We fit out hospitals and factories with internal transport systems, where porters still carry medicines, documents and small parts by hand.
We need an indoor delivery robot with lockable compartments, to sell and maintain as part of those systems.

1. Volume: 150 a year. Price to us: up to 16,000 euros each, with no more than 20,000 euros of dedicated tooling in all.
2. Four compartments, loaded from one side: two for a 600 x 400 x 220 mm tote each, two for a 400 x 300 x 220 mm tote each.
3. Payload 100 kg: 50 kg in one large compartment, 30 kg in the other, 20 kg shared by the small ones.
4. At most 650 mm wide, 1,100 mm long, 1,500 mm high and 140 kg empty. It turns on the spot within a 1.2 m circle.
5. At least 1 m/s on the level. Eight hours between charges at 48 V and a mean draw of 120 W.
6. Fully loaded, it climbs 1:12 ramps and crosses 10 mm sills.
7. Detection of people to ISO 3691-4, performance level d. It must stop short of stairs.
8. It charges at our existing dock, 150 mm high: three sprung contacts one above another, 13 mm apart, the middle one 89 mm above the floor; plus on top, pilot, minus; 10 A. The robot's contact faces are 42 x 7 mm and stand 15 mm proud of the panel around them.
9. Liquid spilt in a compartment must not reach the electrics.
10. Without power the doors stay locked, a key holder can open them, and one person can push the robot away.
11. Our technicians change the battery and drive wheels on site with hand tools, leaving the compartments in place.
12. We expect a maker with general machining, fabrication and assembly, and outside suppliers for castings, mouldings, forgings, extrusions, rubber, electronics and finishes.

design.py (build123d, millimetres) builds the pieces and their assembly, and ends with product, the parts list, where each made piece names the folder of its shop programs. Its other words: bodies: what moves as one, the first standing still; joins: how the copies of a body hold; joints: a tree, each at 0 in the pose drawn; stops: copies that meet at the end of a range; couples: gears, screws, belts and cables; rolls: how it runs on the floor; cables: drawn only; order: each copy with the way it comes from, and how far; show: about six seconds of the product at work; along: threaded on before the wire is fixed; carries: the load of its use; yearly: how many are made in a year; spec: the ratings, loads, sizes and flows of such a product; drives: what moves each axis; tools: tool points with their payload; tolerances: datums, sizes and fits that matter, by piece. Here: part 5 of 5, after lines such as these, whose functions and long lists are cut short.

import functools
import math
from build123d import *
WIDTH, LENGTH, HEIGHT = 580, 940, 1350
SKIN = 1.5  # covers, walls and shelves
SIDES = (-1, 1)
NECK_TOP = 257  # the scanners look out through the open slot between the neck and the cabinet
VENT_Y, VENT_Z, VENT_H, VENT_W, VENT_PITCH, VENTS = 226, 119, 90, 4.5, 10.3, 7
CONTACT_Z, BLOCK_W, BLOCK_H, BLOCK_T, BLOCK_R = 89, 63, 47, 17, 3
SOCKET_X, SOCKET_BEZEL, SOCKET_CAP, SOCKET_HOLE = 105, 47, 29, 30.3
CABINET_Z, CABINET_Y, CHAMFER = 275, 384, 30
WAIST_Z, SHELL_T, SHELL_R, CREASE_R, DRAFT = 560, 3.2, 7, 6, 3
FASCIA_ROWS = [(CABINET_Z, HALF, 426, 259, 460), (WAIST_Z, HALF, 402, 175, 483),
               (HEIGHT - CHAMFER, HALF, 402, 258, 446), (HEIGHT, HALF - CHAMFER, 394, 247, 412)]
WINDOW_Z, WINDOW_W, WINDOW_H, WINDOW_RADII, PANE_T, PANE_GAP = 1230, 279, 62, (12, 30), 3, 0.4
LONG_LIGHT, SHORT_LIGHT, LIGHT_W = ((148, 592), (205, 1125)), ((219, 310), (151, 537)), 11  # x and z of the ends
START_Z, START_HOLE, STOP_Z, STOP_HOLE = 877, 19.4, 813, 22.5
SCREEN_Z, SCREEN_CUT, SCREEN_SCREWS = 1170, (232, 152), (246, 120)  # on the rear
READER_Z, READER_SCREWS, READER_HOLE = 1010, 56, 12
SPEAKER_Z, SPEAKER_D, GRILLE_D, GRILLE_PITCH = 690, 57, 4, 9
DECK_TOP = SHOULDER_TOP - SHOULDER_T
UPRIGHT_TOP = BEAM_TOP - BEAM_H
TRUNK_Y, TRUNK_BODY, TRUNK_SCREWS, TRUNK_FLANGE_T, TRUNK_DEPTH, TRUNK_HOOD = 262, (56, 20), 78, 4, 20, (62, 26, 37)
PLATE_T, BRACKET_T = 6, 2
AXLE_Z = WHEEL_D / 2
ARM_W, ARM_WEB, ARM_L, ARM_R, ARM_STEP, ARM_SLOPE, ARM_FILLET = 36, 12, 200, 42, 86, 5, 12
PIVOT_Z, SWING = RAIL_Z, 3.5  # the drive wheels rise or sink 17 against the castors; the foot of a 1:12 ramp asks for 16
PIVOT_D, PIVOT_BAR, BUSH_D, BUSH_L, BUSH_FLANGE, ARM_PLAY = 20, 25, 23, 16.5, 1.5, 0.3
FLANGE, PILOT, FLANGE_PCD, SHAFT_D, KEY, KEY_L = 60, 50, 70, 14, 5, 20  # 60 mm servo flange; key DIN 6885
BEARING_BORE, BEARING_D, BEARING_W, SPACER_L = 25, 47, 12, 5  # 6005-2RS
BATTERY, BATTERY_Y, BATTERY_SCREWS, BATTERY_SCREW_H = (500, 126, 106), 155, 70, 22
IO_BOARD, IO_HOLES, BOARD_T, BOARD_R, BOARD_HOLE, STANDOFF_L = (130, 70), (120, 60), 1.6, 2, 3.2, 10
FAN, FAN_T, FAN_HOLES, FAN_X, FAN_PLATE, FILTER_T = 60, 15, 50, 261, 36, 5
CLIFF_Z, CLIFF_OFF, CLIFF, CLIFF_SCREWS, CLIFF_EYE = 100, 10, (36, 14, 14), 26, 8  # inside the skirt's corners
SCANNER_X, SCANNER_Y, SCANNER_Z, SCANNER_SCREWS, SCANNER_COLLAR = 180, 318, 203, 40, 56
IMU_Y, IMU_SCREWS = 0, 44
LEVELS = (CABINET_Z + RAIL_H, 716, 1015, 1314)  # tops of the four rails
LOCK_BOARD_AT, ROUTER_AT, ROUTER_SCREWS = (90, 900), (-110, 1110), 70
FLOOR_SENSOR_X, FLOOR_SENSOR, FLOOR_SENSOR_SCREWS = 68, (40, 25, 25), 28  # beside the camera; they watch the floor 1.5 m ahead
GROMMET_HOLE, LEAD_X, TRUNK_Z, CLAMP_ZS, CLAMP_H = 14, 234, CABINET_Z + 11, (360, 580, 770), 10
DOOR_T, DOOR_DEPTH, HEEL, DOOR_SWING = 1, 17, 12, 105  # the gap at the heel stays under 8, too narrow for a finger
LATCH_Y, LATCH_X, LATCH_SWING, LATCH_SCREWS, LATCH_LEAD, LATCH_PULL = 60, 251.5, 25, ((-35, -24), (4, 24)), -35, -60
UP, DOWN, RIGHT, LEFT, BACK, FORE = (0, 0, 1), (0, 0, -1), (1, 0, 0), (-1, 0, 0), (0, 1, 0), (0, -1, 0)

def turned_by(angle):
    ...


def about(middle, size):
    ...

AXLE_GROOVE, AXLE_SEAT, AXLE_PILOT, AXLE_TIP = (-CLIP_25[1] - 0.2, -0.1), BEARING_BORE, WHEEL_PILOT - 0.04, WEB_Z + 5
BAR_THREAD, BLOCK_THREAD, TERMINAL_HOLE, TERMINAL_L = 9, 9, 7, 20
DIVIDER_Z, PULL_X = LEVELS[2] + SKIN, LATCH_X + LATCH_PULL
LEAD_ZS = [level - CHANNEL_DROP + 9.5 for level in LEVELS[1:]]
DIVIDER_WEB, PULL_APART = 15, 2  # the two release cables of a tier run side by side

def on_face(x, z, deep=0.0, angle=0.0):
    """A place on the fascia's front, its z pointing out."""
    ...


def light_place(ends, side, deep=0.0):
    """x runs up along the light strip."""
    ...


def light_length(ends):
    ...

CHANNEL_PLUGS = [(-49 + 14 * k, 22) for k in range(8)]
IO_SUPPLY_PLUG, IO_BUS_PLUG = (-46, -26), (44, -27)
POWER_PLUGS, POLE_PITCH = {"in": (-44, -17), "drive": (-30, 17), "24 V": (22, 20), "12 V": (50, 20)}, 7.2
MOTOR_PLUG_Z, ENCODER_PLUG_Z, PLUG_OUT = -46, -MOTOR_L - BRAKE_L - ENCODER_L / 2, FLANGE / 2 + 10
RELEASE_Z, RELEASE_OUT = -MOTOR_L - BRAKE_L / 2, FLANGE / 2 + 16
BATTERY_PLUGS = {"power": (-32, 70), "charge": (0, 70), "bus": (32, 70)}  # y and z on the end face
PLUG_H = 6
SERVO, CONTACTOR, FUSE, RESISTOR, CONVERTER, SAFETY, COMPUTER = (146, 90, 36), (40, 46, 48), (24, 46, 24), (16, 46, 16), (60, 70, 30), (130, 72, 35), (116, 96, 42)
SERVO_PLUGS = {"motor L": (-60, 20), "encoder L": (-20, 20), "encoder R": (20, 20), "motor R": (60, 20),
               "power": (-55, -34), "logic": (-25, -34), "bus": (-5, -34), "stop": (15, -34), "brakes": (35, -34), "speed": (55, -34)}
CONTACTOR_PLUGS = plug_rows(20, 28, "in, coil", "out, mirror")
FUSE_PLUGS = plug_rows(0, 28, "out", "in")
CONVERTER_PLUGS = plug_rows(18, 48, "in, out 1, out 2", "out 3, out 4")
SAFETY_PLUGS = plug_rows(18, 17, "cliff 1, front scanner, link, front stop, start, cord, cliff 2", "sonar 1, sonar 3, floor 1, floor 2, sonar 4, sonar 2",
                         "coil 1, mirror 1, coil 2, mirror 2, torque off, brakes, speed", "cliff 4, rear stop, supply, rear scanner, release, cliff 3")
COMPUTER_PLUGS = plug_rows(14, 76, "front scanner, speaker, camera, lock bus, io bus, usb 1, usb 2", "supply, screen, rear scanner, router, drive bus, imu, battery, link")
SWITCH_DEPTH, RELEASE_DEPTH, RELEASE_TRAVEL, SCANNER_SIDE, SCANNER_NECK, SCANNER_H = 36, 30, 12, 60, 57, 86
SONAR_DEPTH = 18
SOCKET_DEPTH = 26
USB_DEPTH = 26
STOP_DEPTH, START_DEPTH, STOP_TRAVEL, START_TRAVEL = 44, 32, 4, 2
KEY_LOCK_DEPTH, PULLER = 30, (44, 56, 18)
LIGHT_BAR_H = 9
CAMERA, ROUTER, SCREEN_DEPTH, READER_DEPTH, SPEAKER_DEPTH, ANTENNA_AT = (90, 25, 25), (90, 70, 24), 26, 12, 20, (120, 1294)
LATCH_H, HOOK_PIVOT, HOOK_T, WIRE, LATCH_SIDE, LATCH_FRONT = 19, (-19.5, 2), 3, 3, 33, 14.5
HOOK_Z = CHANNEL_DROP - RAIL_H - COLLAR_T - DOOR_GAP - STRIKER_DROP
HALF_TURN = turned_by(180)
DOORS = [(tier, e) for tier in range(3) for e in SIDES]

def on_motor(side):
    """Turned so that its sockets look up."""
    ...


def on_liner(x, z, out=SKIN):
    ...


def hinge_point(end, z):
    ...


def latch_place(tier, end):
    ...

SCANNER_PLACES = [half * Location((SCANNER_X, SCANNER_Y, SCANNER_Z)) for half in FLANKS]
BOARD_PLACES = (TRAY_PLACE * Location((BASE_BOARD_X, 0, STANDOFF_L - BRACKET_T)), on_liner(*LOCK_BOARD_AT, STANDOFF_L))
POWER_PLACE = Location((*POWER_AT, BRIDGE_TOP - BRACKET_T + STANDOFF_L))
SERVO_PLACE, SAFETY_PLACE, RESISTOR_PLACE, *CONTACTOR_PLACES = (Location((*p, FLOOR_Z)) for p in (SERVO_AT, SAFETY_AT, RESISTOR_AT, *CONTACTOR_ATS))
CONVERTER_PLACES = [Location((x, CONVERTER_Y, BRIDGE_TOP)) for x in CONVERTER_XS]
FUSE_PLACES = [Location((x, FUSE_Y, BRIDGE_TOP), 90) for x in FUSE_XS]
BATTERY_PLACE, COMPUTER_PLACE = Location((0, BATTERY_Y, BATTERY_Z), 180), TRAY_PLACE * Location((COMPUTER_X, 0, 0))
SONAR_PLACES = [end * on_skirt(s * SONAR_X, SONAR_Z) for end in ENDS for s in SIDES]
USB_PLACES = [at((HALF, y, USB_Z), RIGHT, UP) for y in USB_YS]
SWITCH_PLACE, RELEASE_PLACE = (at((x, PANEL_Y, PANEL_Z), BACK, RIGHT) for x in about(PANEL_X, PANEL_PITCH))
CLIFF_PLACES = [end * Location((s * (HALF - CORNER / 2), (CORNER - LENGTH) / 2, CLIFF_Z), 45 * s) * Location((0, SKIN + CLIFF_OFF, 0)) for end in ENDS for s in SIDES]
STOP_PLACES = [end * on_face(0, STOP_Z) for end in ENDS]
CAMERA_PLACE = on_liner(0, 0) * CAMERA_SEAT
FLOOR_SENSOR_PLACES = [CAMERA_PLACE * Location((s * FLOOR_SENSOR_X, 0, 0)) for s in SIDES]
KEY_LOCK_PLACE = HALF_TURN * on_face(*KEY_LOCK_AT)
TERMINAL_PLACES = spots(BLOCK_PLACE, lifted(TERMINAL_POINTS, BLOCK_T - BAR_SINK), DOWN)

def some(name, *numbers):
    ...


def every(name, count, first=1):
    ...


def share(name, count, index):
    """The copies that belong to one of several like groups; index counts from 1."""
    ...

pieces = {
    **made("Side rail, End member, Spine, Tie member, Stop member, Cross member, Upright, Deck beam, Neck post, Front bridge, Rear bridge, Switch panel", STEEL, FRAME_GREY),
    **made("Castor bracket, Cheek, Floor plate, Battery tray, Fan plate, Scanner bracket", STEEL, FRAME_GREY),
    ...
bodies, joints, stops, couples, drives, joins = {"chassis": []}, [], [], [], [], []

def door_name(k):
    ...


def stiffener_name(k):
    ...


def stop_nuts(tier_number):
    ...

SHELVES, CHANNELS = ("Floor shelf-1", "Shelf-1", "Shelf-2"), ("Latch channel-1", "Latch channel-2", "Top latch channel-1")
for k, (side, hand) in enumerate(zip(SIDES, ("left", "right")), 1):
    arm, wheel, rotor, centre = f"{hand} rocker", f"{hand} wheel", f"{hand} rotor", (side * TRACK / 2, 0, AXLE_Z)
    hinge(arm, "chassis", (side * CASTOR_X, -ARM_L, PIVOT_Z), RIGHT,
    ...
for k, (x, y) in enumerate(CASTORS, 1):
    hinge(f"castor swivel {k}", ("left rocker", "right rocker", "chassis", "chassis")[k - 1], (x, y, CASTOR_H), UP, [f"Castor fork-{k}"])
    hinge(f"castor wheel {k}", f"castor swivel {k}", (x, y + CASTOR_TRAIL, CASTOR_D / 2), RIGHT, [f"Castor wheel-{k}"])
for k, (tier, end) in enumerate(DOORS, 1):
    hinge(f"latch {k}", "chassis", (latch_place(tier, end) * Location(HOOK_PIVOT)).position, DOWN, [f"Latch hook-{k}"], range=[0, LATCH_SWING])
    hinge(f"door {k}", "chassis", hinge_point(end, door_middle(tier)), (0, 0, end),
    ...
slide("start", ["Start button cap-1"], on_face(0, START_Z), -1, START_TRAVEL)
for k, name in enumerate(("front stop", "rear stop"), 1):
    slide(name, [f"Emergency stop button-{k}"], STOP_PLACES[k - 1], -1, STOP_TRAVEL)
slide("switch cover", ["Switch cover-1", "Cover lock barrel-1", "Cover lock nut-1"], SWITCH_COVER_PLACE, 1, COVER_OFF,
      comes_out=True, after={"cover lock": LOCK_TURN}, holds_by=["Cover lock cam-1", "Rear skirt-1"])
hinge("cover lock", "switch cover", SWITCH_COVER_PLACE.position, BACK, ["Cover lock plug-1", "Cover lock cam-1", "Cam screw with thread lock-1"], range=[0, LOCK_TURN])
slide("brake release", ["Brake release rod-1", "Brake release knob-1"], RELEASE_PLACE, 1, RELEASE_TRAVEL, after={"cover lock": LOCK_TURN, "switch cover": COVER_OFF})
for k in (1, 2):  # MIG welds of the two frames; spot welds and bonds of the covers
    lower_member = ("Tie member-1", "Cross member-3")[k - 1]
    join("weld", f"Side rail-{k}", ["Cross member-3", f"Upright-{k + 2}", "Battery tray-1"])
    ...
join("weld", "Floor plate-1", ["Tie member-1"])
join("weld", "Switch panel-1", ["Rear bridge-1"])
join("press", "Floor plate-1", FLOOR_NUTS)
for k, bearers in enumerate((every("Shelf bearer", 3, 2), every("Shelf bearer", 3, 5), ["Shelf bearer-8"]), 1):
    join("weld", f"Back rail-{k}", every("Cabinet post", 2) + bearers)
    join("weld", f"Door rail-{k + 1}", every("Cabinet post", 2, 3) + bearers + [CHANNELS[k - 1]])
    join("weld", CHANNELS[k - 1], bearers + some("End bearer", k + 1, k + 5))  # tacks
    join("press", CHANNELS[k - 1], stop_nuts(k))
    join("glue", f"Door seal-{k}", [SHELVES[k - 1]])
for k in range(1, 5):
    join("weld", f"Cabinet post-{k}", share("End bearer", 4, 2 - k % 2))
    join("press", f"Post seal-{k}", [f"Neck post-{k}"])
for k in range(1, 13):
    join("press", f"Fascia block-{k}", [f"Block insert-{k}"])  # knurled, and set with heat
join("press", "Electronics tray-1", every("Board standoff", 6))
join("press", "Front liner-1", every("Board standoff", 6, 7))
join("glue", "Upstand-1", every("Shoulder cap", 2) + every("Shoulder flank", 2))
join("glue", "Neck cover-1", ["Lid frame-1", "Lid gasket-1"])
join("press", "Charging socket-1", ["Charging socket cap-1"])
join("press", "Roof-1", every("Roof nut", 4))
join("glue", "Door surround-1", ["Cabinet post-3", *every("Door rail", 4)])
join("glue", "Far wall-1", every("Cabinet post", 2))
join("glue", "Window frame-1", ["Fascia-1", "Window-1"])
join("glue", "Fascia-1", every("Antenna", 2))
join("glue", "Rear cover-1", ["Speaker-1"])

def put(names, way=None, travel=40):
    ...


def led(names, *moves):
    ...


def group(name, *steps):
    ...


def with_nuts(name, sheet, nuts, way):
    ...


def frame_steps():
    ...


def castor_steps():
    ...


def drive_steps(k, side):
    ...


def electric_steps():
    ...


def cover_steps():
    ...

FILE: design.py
def cabinet_steps():
    steps = [with_nuts(f"channel {k}", CHANNELS[k - 1], stop_nuts(k), UP) for k in range(1, 4)]
    steps += [group("cabinet frame", put("Cabinet post-1"), put(["Sill-1", *every("Back rail", 3)], BACK), put("Cabinet post-2", BACK),
                    put(every("End bearer", 8) + every("Shelf bearer", 8) + every("Floor beam", 2), RIGHT), put([f"@channel {k}" for k in range(1, 4)], RIGHT, 100),
                    put(every("Door rail", 4), RIGHT), put(every("Cabinet post", 2, 3), RIGHT),
                    put(every("Cabinet rivet nut", 8), UP, 15), put(every("Cabinet rivet nut", 3, 9), RIGHT, 15),
                    put(some("Door bush", *range(1, 13, 2)), UP, 10), put(some("Door bush", *range(2, 13, 2)), DOWN, 10)),
              put("@cabinet frame", UP, 60), put(every("Cabinet washer", 4), UP, 50), put(every("Cabinet bolt with thread lock", 4), UP, 65),
              put(every("Trunk plug", 2), UP, 80), put("Service lid-1", UP, 80), put(every("Lid screw with nylon patch", 8), UP, 15), put(every("Latch nut plate", 6), UP, 90)]
    latches = [put([f"Latch case-{k}", f"Latch hook-{k}"], DOWN) for k in range(1, 7)]
    steps += [*latches[:4], put(every("Latch screw with thread lock", 8), DOWN, 30), put("Floor shelf-1", LEFT, 600), put(every("Floor hatch", 2), UP), put(every("Shelf screw", 8), UP, 15),
              put(every("Shelf", 2), LEFT, 600), put(every("Shelf rivet", 10), UP, 12),
              put("Divider-1", LEFT, 600), put(every("Divider foot rivet", 2), UP, 12), put(every("Divider head rivet", 2), DOWN, 12),
              put("Divider head-1", UP, 90), put(every("Divider lap rivet", 3), BACK, 12),
              *latches[4:], put(every("Latch screw with thread lock", 4, 9), DOWN, 30), put(every("Door seal", 3), RIGHT, 30)]
    for k, (_, end) in enumerate(DOORS, 1):
        swung = {"at": list(hinge_point(end, 0)), "axis": [0, 0, end], "angle": 90}
        steps += [with_nuts(f"stiffener {k}", stiffener_name(k), share("Striker nut", 2, k), RIGHT),
                  group(f"leaf {k}", put(door_name(k)), put(f"Door quadrant-{k}", LEFT), put([f"@stiffener {k}", *share("Hinge lug", 2, k)], LEFT)),
                  {**put(f"@leaf {k}", RIGHT, 110), "turn": swung},
                  *(led(pin, (0, 0, -50 * s), (-600, 0, 0)) for s, pin in zip(SIDES, share("Hinge pin", 2, k)))]
    # The pins are clamped with the shut doors shimmed to their gaps, and so take up what welding has left
    steps += [put(every("Hinge plate", 12), LEFT, 600), put(every("Hinge screw with thread lock", 24), LEFT, 600)]
    # Each striker is set in its latch with the door shut, and finds its place in its slots
    steps += [{**put(f"Striker-{k}", DOWN, 50), "aside": {f"Latch hook-{k}": [0, -9, 0]}} for k in range(1, 7)]  # the hook turns aside
    sight = Plane(CAMERA_PLACE).z_dir
    return steps + [
        put(every("Striker washer", 12), LEFT, 600), put(every("Striker screw with thread lock", 12), LEFT, 600),
        *(led(every(name, 12), (0, 0, -30), (-600, 0, 0)) for name in ("Door stop", "Door stop screw with nylon patch")),
        group("camera", put("Camera bracket-1"), put(["Depth camera-1", *every("Floor sensor", 2)], sight), put(every("Camera screw", 2) + every("Floor sensor screw", 4), -sight, 10)),
        group("front liner", put("Front liner-1"), put(every("Board standoff", 6, 7), BACK, 12), put(every("Grommet", 3), FORE, 10), put("IO board-2", FORE), put(every("Board screw", 6, 7), FORE, 10),
              put("Router-1", FORE), put(every("Router screw", 2), BACK, 10), put("@camera", FORE), put(every("Bracket rivet", 2), FORE, 12)),
        group("rear liner", put("Rear liner-1"), put(every("Grommet", 3, 4), BACK, 10)),
        put("@front liner", FORE), put(every("Liner rivet", 8), FORE, 12), put("@rear liner", BACK), put(every("Liner rivet", 8, 9), BACK, 12),
        put(every("Cable clamp", 3), FORE, 15), put(every("Cable clamp", 3, 4), BACK, 15),
        group("roof", put("Roof-1"), *(put(share("Roof nut", 2, k), (-s, 0, -1), 10) for k, s in enumerate(SIDES, 1))),
        put("@roof", UP), put(every("Roof rivet", 2), FORE, 12), put(every("Roof rivet", 2, 3), BACK, 12)]


def skin_steps():
    normal = Plane(on_face(0, STOP_Z)).z_dir
    rear = Vector(0, -normal.Y, normal.Z)
    steps = [group(f"block {k}", put(f"Fascia block-{k}"), put(f"Block insert-{k}", BACK if k <= 6 else FORE, 12)) for k in range(1, 13)]
    return steps + [
        group("fascia", put("Fascia-1"), put([f"@block {k}" for k in range(1, 7)], BACK), put(every("Shell rib", 2), BACK, 110), put("Window frame-1", BACK, 100), put("Window-1", FORE),
              put(every("Long light bar", 2) + every("Short light bar", 2) + every("Antenna", 2), BACK, 110), put(every("Long diffuser", 2) + every("Short diffuser", 2), FORE),
              put(["Start button body-1", "Start button cap-1"], normal, 50), put("Start button nut-1", -normal, 40),
              put(["Emergency stop body-1", "Emergency stop button-1"], normal, 50), put("Emergency stop nut-1", -normal, 50)),
        put("@fascia", FORE, 90), *(led(every(name, 6), (0, 45, 0), (-600, 0, 0)) for name in ("Fascia washer", "Fascia screw with nylon patch")),
        group("rear cover", put("Rear cover-1"), put([f"@block {k}" for k in range(7, 13)], FORE), put(every("Shell rib", 2, 3), FORE, 110),
              put(["Touch screen-1", "Card reader-1"], rear), put(every("Panel screw", 6), -rear, 12),
              put("Speaker-1", FORE, 110), put(["Emergency stop body-2", "Emergency stop button-2"], rear, 50), put("Emergency stop nut-2", -rear, 50),
              put("Key lock-1", rear), put("Key lock nut-1", -rear), put("Cable puller-1", -rear)),
        put("@rear cover", BACK, 60), *(led(every(name, 6, 7), (0, -45, 0), (-600, 0, 0)) for name in ("Fascia washer", "Fascia screw with nylon patch")),
        put("Door surround-1", RIGHT), put(every("Wall screw", 3), RIGHT, 15), put("Far wall-1", LEFT), put(every("Wall rivet", 20), LEFT, 12),
        *(put(share("Roof screw", 2, k), (s, 0, 1), 12) for k, s in enumerate(SIDES, 1))]


# ---------------------------------------------------------------- Cables
#
# Rail   Source                                 Feeds
# 48 V   battery, 30 A fuse, main switch        power board; from it the servo drive (20 A peak, through contactors 1 and 2) and the two converters (5 A fuses)
# 24 V   converter, 5 A                         computer, the drive's logic, IO board 1, safety controller; through this the scanners, sonars, floor and cliff sensors, and brakes
# 12 V   converter, 8 A                         IO board 2, router, touch screen
# 5 V    computer's and screen's USB            depth camera, inertial sensor, service sockets, card reader
# Charge socket, or dock through contactor 3    15 A fuse, battery's switched charge port, 10 A
#
# Load or sensor            Driver or input                          Cable
# Motors and their brakes   servo drive, 2 x 15 A, brake outputs     4 x 0.75 + 2 x 0.25 mm2, flexible
# Supply of the brakes      safety controller, two safe outputs      2 x 0.5 mm2; without it the brakes close, whatever the drive does
# Encoders                  servo drive; on to safety controller     8 x 0.14 mm2, screened; speed and direction choose the scanners' fields
# Contactors 1 and 2        safety controller, one output each       2 x 0.5 mm2; each mirror contact comes back on 2 x 0.25 mm2, and a welded one bars the restart
# Precharge resistor        across contactor 2                       1 mm2; contactor 1 closes first, on 1.1 A, and contactor 2 half a second later
# Stop buttons, start       safety controller, two channels          4 x 0.34 mm2
# Scanners                  safety controller; data to computer      8 x 0.25 mm2 with the choice of field; Ethernet
# Sonars                    safety controller, two channels          4 x 0.25 mm2; they guard what lies below the scan plane, ahead and behind
# Floor sensors             safety controller, two channels          4 x 0.25 mm2; unless both find the floor 1.5 m ahead, the speed is held to a creep of 0.3 m/s
# Cliff sensors             safety controller                        3 x 0.25 mm2; they stop a creep within 60 mm. Reversing and turning on the spot are always held to a creep
# Brake release, socket     safety controller: switch and pilot      2 x 0.25 mm2; either keeps the drive off
# Computer's link           safety controller                        Ethernet; asks for the docking field, which is granted at a creep only
# Fans, dock pilot          IO board 1, three of its channels        4 x 0.25 mm2
# Contactor 3               IO board 1, a fourth channel             4 x 0.25 mm2: coil, and mirror contact; closed only while the pilot bar reports the dock
# Latches, light bars       IO board 2, channels 1 to 8              4 x 0.34 mm2: coil, and state switch
# Speaker                   computer's audio output                  2 x 0.5 mm2
#
# A stop brakes by the motors at 2 m/s2; the protective fields are long enough for 1.5, as on a floor with a friction of 0.5.
# At standstill, or at once if the speed doesn't fall, the safety controller takes away torque, contactors and the brakes' supply.
# Bowden cables, which need no power, lead from the pull knob to both brakes and from the key lock to all six latches.
# The 48 V leads to the drive are 4 mm2, those for charging 2.5 mm2. In the base the cables are tied to the frame; the ties aren't drawn

BEND, SHEATH_BEND = 3.4, 8  # radius of a corner, in diameters: of a lead, and of a Bowden cable's sheath
RED, DARK, ORANGE, GREEN, GREY, BLUE, YELLOW = (f"{colour} rubber" for colour in ("red", "black", "orange", "green", "grey", "blue", "yellow"))
cables = []


def cable(d, finish, *corners, first="chassis", bend=BEND):
    """A cable along straight runs with rounded corners. Its first run may ride on a moving body."""
    points = [Vector(p) for p in corners]
    ways = [(b - a).normalized() for a, b in zip(points, points[1:])]
    marks = [(points[0], ways[0])]
    for p, a, b in zip(points[1:], ways, ways[1:]):
        reach = bend * d * math.tan(math.radians(a.get_angle(b)) / 2)
        marks += [(p - a * reach, a), (p + b * reach, b)]
    marks.append((points[-1], ways[-1]))
    cables.append({"d": d, "finish": finish, "through": [[first if k < 2 else "chassis", list(p), list(way)] for k, (p, way) in enumerate(marks)]})


def rise(point, z):
    return [point, (point.X, point.Y, z)]


def drop(z, point):
    return rise(point, z)[::-1]


def hop(d, finish, start, end, z, first="chassis"):
    cable(d, finish, *rise(start, z), *drop(z, end), first=first)


def point_of(place, x=0.0, y=0.0, z=0.0):
    return (place * Location((x, y, z))).position


def sockets(place, size, plugs):
    return {name: point_of(place, x, y, size[2] + PLUG_H) for name, (x, y) in plugs.items()}


def poles(point, way=RIGHT):
    return [point + Vector(way) * s * POLE_PITCH / 2 for s in SIDES]


def trunk(d, finish, start, z, lane, end, *onward):
    """Up through the deck to a trunk socket; from its plug under the end bearer into the shell."""
    x, y = LANE_PITCH * lane, end * TRUNK_Y
    cable(d, finish, *rise(start, z), (x, y, z), (x, y, NECK_TOP - TRUNK_DEPTH))
    cable(d, finish, (x, y + end * TRUNK_HOOD[1] / 2, TRUNK_Z), (x, end * RISER_Y, TRUNK_Z), *onward)


def from_behind(place, depth, y, x=0.0):
    """The last run into the back of a fitting, from the plane at y."""
    back, way = point_of(place, x, 0, -depth), Plane(place).z_dir
    return [back + way * (y - back.Y) / way.Y, back]


LANE_PITCH, RISER_Y = 5, CABINET_Y + CLAMP_H / 2
LAYERS = [UPRIGHT_TOP + 7 + 5.5 * k for k in range(6)]  # between the battery and the deck
servo, safety, computer = sockets(SERVO_PLACE, SERVO, SERVO_PLUGS), sockets(SAFETY_PLACE, SAFETY, SAFETY_PLUGS), sockets(COMPUTER_PLACE, COMPUTER, COMPUTER_PLUGS)
*contactors, dock = (sockets(place, CONTACTOR, CONTACTOR_PLUGS) for place in CONTACTOR_PLACES)
fuse, charge_fuse = (sockets(place, FUSE, FUSE_PLUGS) for place in FUSE_PLACES)
precharge = sockets(RESISTOR_PLACE, RESISTOR, FUSE_PLUGS)
rail_24, rail_12 = (sockets(place, CONVERTER, CONVERTER_PLUGS) for place in CONVERTER_PLACES)
battery = {name: point_of(BATTERY_PLACE, BATTERY[0] / 2 + 8, y, z) for name, (y, z) in BATTERY_PLUGS.items()}
power = {name: point_of(POWER_PLACE, *p, BOARD_T) for name, p in POWER_PLUGS.items()}
base_io, lock_io = ([point_of(place, *p, BOARD_T) for p in (*CHANNEL_PLUGS, IO_SUPPLY_PLUG, IO_BUS_PLUG)] for place in BOARD_PLACES)


def power_cables():
    plus, minus = poles(battery["power"], FORE)
    switch = [point_of(SWITCH_PLACE, x, 0, -BRACKET_T - SWITCH_DEPTH) for x in about(0, 20)]
    (in_minus, in_plus), (out_minus, out_plus), (servo_minus, servo_plus) = (poles(p, LEFT) for p in (power["in"], power["drive"], servo["power"]))
    cable(5, RED, *rise(plus, LAYERS[1]), (plus.X, 330, LAYERS[1]), *drop(LAYERS[1], fuse["in"]))
    cable(5, RED, *rise(fuse["out"], 182), (switch[0].X, 382, 182), switch[0] - Vector(0, 20), switch[0])
    cable(5, RED, switch[1], switch[1] - Vector(0, 20), (switch[1].X, 382, 186), *drop(186, in_plus))
    cable(5, DARK, *rise(minus, LAYERS[3]), (minus.X, 296, LAYERS[3]), *drop(LAYERS[3], in_minus))
    hop(5, RED, out_plus, contactors[0]["in"], LAYERS[1])
    hop(5, RED, contactors[0]["out"], contactors[1]["in"], 147)
    cable(5, RED, *rise(contactors[1]["out"], 156), (-80, -90, 156), *drop(156, servo_plus))
    hop(5, DARK, out_minus, servo_minus, LAYERS[0])
    for pole, end, z in zip(("in", "out"), precharge.values(), (139, 143)):
        hop(2.5, RED, contactors[1][pole] + Vector(5, 0), end, z)
    hop(5, DARK, power["24 V"], rail_24["in"], 174)
    hop(5, DARK, power["12 V"], rail_12["in"], 180)
    hop(4, DARK, rail_24["out 1"], computer["supply"], LAYERS[4])
    hop(4, DARK, rail_24["out 2"], servo["logic"], LAYERS[0])
    hop(4, DARK, rail_24["out 3"], safety["supply"], LAYERS[1])
    hop(4, DARK, rail_24["out 4"], base_io[8], LAYERS[5])


def drive_cables():
    lever_end = [point_of(RELEASE_PLACE, x, 0, -BRACKET_T - RELEASE_DEPTH) for x in about(0, 20)]
    for side, hand, end in zip(SIDES, ("left", "right"), lever_end):
        for d, finish, name, along, z in ((7, ORANGE, "motor", MOTOR_PLUG_Z, 170), (5, GREEN, "encoder", ENCODER_PLUG_Z, 162)):
            hop(d, finish, point_of(on_motor(side), -PLUG_OUT, 0, along), servo[f"{name} {hand[0].upper()}"], z, f"{hand} rocker")
        cable(4, DARK, *rise(point_of(on_motor(side), -RELEASE_OUT, 0, RELEASE_Z), LAYERS[2]), (end.X, 350, LAYERS[2]), (end.X, 385, end.Z), end,
              first=f"{hand} rocker", bend=SHEATH_BEND)
    state = point_of(RELEASE_PLACE, 0, 0, -BRACKET_T - RELEASE_DEPTH)
    cable(3, YELLOW, state, (state.X, 395, state.Z), (state.X, 395, LAYERS[0]), *drop(LAYERS[0], safety["release"]))
    hop(4, BLUE, computer["drive bus"], servo["bus"], LAYERS[2])
    hop(4, BLUE, computer["link"], safety["link"], LAYERS[3])
    for finish, output, inlet, z in ((YELLOW, "torque off", "stop", 150), (YELLOW, "brakes", "brakes", 144), (GREEN, "speed", "speed", 138)):
        hop(4, finish, safety[output], servo[inlet], z)
    for k, contactor in enumerate(contactors, 1):
        hop(3, YELLOW, safety[f"coil {k}"], contactor["coil"], 128 + 14 * k)
        hop(3, YELLOW, safety[f"mirror {k}"], contactor["mirror"], 134 + 14 * k)


def charging_cables():
    """Only the minus bar is wired to the socket. The plus bar is dead until its contactor closes on the dock."""
    back = Vector(SOCKET_X, SOCKET_DEPTH - LENGTH / 2, CONTACT_Z)
    minus, pilot, plus = (point_of(place, z=TERMINAL_L + 1.6) for place in TERMINAL_PLACES)
    pack_plus, pack_minus = poles(battery["charge"], FORE)

    def under_wing(point, y, z):
        return [point, (point.X, y, point.Z), (point.X, y, z)]

    cable(3.5, RED, plus, (0, -433, plus.Z), (0, -433, 137), (111, -424, 137), (111, -424, 104), (111, -224, 104), (111, -224, 150), *drop(150, dock["in"]))
    cable(3.5, RED, *under_wing(back + Vector(2, 0, 6), -232, 160), *drop(160, dock["out"] - Vector(4, 0)))
    hop(3.5, RED, dock["out"] + Vector(4, 0), charge_fuse["out"], LAYERS[3])
    cable(3.5, RED, *rise(charge_fuse["in"], LAYERS[0]), (-100, 402, LAYERS[0]), (-200, 402, LAYERS[0]), (-270, 330, LAYERS[0]), (-270, 200, LAYERS[0]), *drop(LAYERS[0], pack_plus))
    cable(3.5, DARK, minus, (0, -431, minus.Z), (28, -431, minus.Z), (28, -431, 125), (back.X - 9, -430, 125), (back.X - 9, -430, back.Z), back - Vector(9, 0))
    cable(3.5, DARK, *under_wing(back + Vector(-3, 0, -8), -240, 179), (60, -40, 179), (-160, 50, 179), (pack_minus.X + 4, 70, 179), *drop(179, pack_minus + Vector(4, 0)))
    cable(3, GREY, *under_wing(back + Vector(-5, 0, 9), -248, 144), *drop(144, safety["cord"]))
    cable(3, GREY, pilot, (0, -425, pilot.Z), (0, -425, 180), (base_io[2].X, -395, 180), *drop(180, base_io[2]))
    hop(3, GREY, base_io[4], dock["coil"], LAYERS[0])
    hop(3, GREY, base_io[4] + Vector(3, 0), dock["mirror"], LAYERS[1])
    cable(4, BLUE, *rise(battery["bus"], 173), (battery["bus"].X, 70, 173), (-110, 60, 173), (-90, 30, LAYERS[4]), *drop(LAYERS[4], computer["battery"]))


def sensor_cables():
    for place, name, z0, z1 in zip(SCANNER_PLACES, ("front scanner", "rear scanner"), (LAYERS[3], LAYERS[4]), (LAYERS[4], LAYERS[3])):
        side = place * turned_by(135)
        for finish, z, end in ((YELLOW, z0, safety[name]), (BLUE, z1, computer[name])):
            gland, out = point_of(side, 0, SCANNER_SIDE / 2, z - SCANNER_Z), point_of(side, 0, SCANNER_SIDE / 2 + 7, z - SCANNER_Z)
            cable(4, finish, gland, out, (math.copysign(112, out.X), out.Y, z), *drop(z, end))
    for k, place in enumerate(CLIFF_PLACES, 1):
        top = point_of(place, z=CLIFF[2])
        s, e, z = math.copysign(1, top.X), math.copysign(1, top.Y), 168 if k <= 2 else LAYERS[0]
        cable(3, YELLOW, *rise(top, 132), (185 * s, top.Y, 132), (160 * s, top.Y, 110), (118 * s, 425 * e, 110), (118 * s, 240 * e, 110), (118 * s, 240 * e, z), *drop(z, safety[f"cliff {k}"]))
    imu = Vector(0, IMU_Y - 9, DECK_TOP + 6 + PLUG_H)
    cable(3, DARK, *rise(imu, 251.5), (45, imu.Y, 251.5), (75, imu.Y, 238), (75, -50, 238), (60, -90, LAYERS[2]), *drop(LAYERS[2], computer["imu"]))
    hop(4, BLUE, computer["io bus"], base_io[9], LAYERS[5])
    for place, name, z in zip(USB_PLACES, ("usb 2", "usb 1"), LAYERS[2:]):
        back = point_of(place, z=-USB_DEPTH)
        cable(4, DARK, back, *rise(back - Vector(24, 0), z), (150, -410, z), (0, -410, z), *drop(z, computer[name]))
    for k, place in enumerate(SONAR_PLACES, 1):
        back, inside = point_of(place, z=-SONAR_DEPTH), point_of(place, z=-SONAR_DEPTH - 12)
        cable(3, YELLOW, back, inside, (inside.X / 2, inside.Y - math.copysign(10, inside.Y), LAYERS[5]), *drop(LAYERS[5], safety[f"sonar {k}"]))
    for side, channel in zip(SIDES, (1, 6)):
        top, end = Vector(side * (FAN_X + FAN_T / 2), -VENT_Y - 25, VENT_Z + FAN / 2), base_io[channel]
        cable(3, GREY, *rise(top, 168), (side * 115, top.Y, 168), (side * 100, top.Y, LAYERS[0]), (end.X, -300, LAYERS[0]), *drop(LAYERS[0], end))


def front_cables():
    y = -RISER_Y
    router, camera = on_liner(*ROUTER_AT, SKIN + ROUTER[2] / 2), CAMERA_PLACE * Location((-32, -CAMERA[1] / 2, CAMERA[2] / 2))
    for finish, start, lane, layer, x in ((DARK, rail_12["out 1"], -3, 1, -15), (BLUE, computer["router"], -2, 4, 15)):
        end = point_of(router, x, -ROUTER[1] / 2)
        trunk(4, finish, start, LAYERS[layer], lane, -1, (LANE_PITCH * lane, y, end.Z - 200), end - Vector(0, 0, 60), end)
    trunk(4, DARK, computer["camera"], LAYERS[3], -1, -1, (-LANE_PITCH, y, 1100), point_of(camera, y=-28), camera.position)
    for k, (side, place) in enumerate(zip(SIDES, FLOOR_SENSOR_PLACES), 1):
        foot = place * Location((0, -FLOOR_SENSOR[1] / 2, FLOOR_SENSOR[2] / 2))
        trunk(4, YELLOW, safety[f"floor {k}"], LAYERS[2], 4 * side, -1, (4 * side * LANE_PITCH, y, 1150), point_of(foot, y=-28), foot.position)
    for name, lane, layer, place, depth in (("front stop", 0, 1, STOP_PLACES[0], STOP_DEPTH), ("start", 1, 0, on_face(0, START_Z), START_DEPTH)):
        trunk(4, YELLOW, safety[name], LAYERS[layer], lane, -1, *from_behind(place, depth, y, LANE_PITCH * lane))
    for finish, start, lane, layer, end in ((DARK, rail_12["out 2"], 3, 1, lock_io[8]), (BLUE, computer["lock bus"], 2, 2, lock_io[9])):
        trunk(4, finish, start, LAYERS[layer], lane, -1, (LANE_PITCH * lane, y, 620), end + Vector(0, -24, -80), end + Vector(0, -24, 0), end)
    for side, x in zip(SIDES, about(0, 30)):
        foot = point_of(router, x, ROUTER[1] / 2)
        cable(2, DARK, *rise(foot, WINDOW_Z + 30), *from_behind(on_face(side * ANTENNA_AT[0], ANTENNA_AT[1]), SHELL_T + 3, foot.Y))

def locker_cables():
    for (tier, end), plug in zip(DOORS, (lock_io[k] for k in (2, 1, 6, 5, 4, 3))):
        root, z, x, y = point_of(latch_place(tier, end), LATCH_LEAD), LEAD_ZS[tier], LEAD_X + 2 * end, -420 - 2 * end - 8 * (tier == 0)
        cable(2.6, GREY, *rise(root, z), (x, root.Y - 20, z), (x, y, z), (plug.X, y, plug.Z + (30 if tier else -30)), (plug.X, y, plug.Z), plug)
    for side, plug in zip(SIDES, (lock_io[0], lock_io[7])):
        long, short = (light_place(ends, side, SHELL_T) for ends in (LONG_LIGHT, SHORT_LIGHT))
        cable(3, DARK, plug, (plug.X, -436, plug.Z), *from_behind(long, LIGHT_BAR_H, -436))
        cable(3, DARK, *from_behind(long, LIGHT_BAR_H, -445, 20 - light_length(LONG_LIGHT) / 2)[::-1], *from_behind(short, LIGHT_BAR_H, -445, light_length(SHORT_LIGHT) / 2 - 20))


def rear_cables():
    screen = HALF_TURN * on_face(0, SCREEN_Z)
    trunk(4, YELLOW, safety["rear stop"], LAYERS[2], 0, 1, *from_behind(STOP_PLACES[1], STOP_DEPTH, RISER_Y))
    trunk(3, DARK, computer["speaker"], LAYERS[5], 1, 1, *from_behind(HALF_TURN * on_face(0, SPEAKER_Z), SHELL_T + SPEAKER_DEPTH, RISER_Y, -LANE_PITCH))
    for d, start, lane, layer in ((4, rail_12["out 3"], -2, 5), (5, computer["screen"], -3, 4)):
        trunk(d, DARK, start, LAYERS[layer], lane, 1, (LANE_PITCH * lane, RISER_Y, READER_Z), *from_behind(screen, SCREEN_DEPTH, RISER_Y, -20 * lane))
    cable(3, DARK, *from_behind(HALF_TURN * on_face(0, READER_Z), READER_DEPTH, RISER_Y)[::-1], *from_behind(screen, SCREEN_DEPTH, RISER_Y, -30))


def release_cables():
    """Each wire runs from a hook's tail into its sheath, and this up into the latch channel, under the bearers and through the rear liner to the key lock."""
    for k, (tier, end) in enumerate(DOORS, 1):
        tail, inlet, outlet = (point_of(latch_place(tier, end), LATCH_PULL, y, HOOK_Z) for y in (4, LATCH_SIDE - 8, LATCH_SIDE))
        cables.append({"d": 1, "finish": "stainless steel", "through": [[f"latch {k}", list(tail), list(BACK)], ["chassis", list(inlet), list(BACK)]]})
        x, z, face = PULL_X + PULL_APART * end, LEAD_ZS[tier], 1 if tier else -1
        socket, before = (point_of(KEY_LOCK_PLACE, 6 * (3.5 - k), face * (PULLER[1] / 2 + out), -14 - PULLER[2] / 2) for out in (0, 25))
        cable(3, DARK, outlet, outlet + Vector(0, 14), (x, outlet.Y + 28, z + 4), (x, 410 + 5 * end + 5 * tier, z), before, socket, bend=SHEATH_BEND)


for harness in (power_cables, drive_cables, charging_cables, sensor_cables, front_cables, locker_cables, rear_cables, release_cables):
    harness()

ALL_LATCHES = [f"latch {k}" for k in range(1, 7)]

product = {
    "name": "Indoor delivery robot with locker compartments",
    "yearly": 150,
    "pieces": pieces,
    "bodies": bodies,
    "joins": joins,
    "joints": joints,
    "stops": stops,
    "couples": couples,
    "drives": drives,
    "rolls": {"along": list(FORE), "wheels": [["left wheel", "Tyre-1"], ["right wheel", "Tyre-2"], *([f"castor wheel {k}", f"Castor wheel-{k}"] for k in range(1, 5))]},
    "tools": [{"on": name, "at": [0, 0, level + SKIN], "payload_kg": kg} for name, level, kg in zip(("Floor hatch-1", *SHELVES[1:]), LEVELS, (50, 30, 20))],
    "carries": [{"on": ["Floor shelf-1", *every("Floor hatch", 2)], "newtons": 490}, {"on": ["Shelf-1"], "newtons": 295}, {"on": ["Shelf-2"], "newtons": 195}],
    "tolerances": {
        "Axle": {"features": [{"at": [AXLE_SEAT / 2, 0, BEARING_W / 2], "size": [0, 0.015]}]},  # the inner rings are pressed on, but drawn size for size
        "Hub": {"features": [{"at": [BEARING_D / 2, 0, BEARING_W / 2], "size": "H7"}]},
        "Rocker": {"features": [{"at": [PILOT / 2, AXLE_Z, 0], "size": "H7"}, {"at": [BUSH_D / 2 - ARM_L, PIVOT_Z, 0], "size": "H7"}]}},
    "cables": cables,
    "order": [*frame_steps(), *drive_steps(1, -1), *drive_steps(2, 1), *castor_steps(), *electric_steps(), *cover_steps(), *cabinet_steps(), *skin_steps()],
    "show": [
        {"move": {"roll": 600}, "seconds": 1.6},
        {"move": {name: LATCH_SWING for name in ALL_LATCHES}, "light": True, "seconds": 0.4},
        {"move": {"door 1": DOOR_SWING, "door 2": DOOR_SWING, "door 3": 80, "door 4": 80, "door 5": 60, "door 6": 95}, "seconds": 1.4},
        {"move": {f"door {k}": 0 for k in range(1, 7)}, "seconds": 1.2},
        {"move": {"start": START_TRAVEL, **{name: 0 for name in ALL_LATCHES}}, "seconds": 0.3},
        {"move": {"start": 0, "roll": 500, **{f"castor swivel {k}": 180 for k in range(1, 5)}}, "seconds": 0.6},
        {"move": {"roll": 0}, "seconds": 1.2}],
    "spec": {"size": [WIDTH, 2 * FASCIA_ROWS[1][4], HEIGHT], "grams": 115000, "volts": 48, "watts": 120, "run_hours": 8},
}
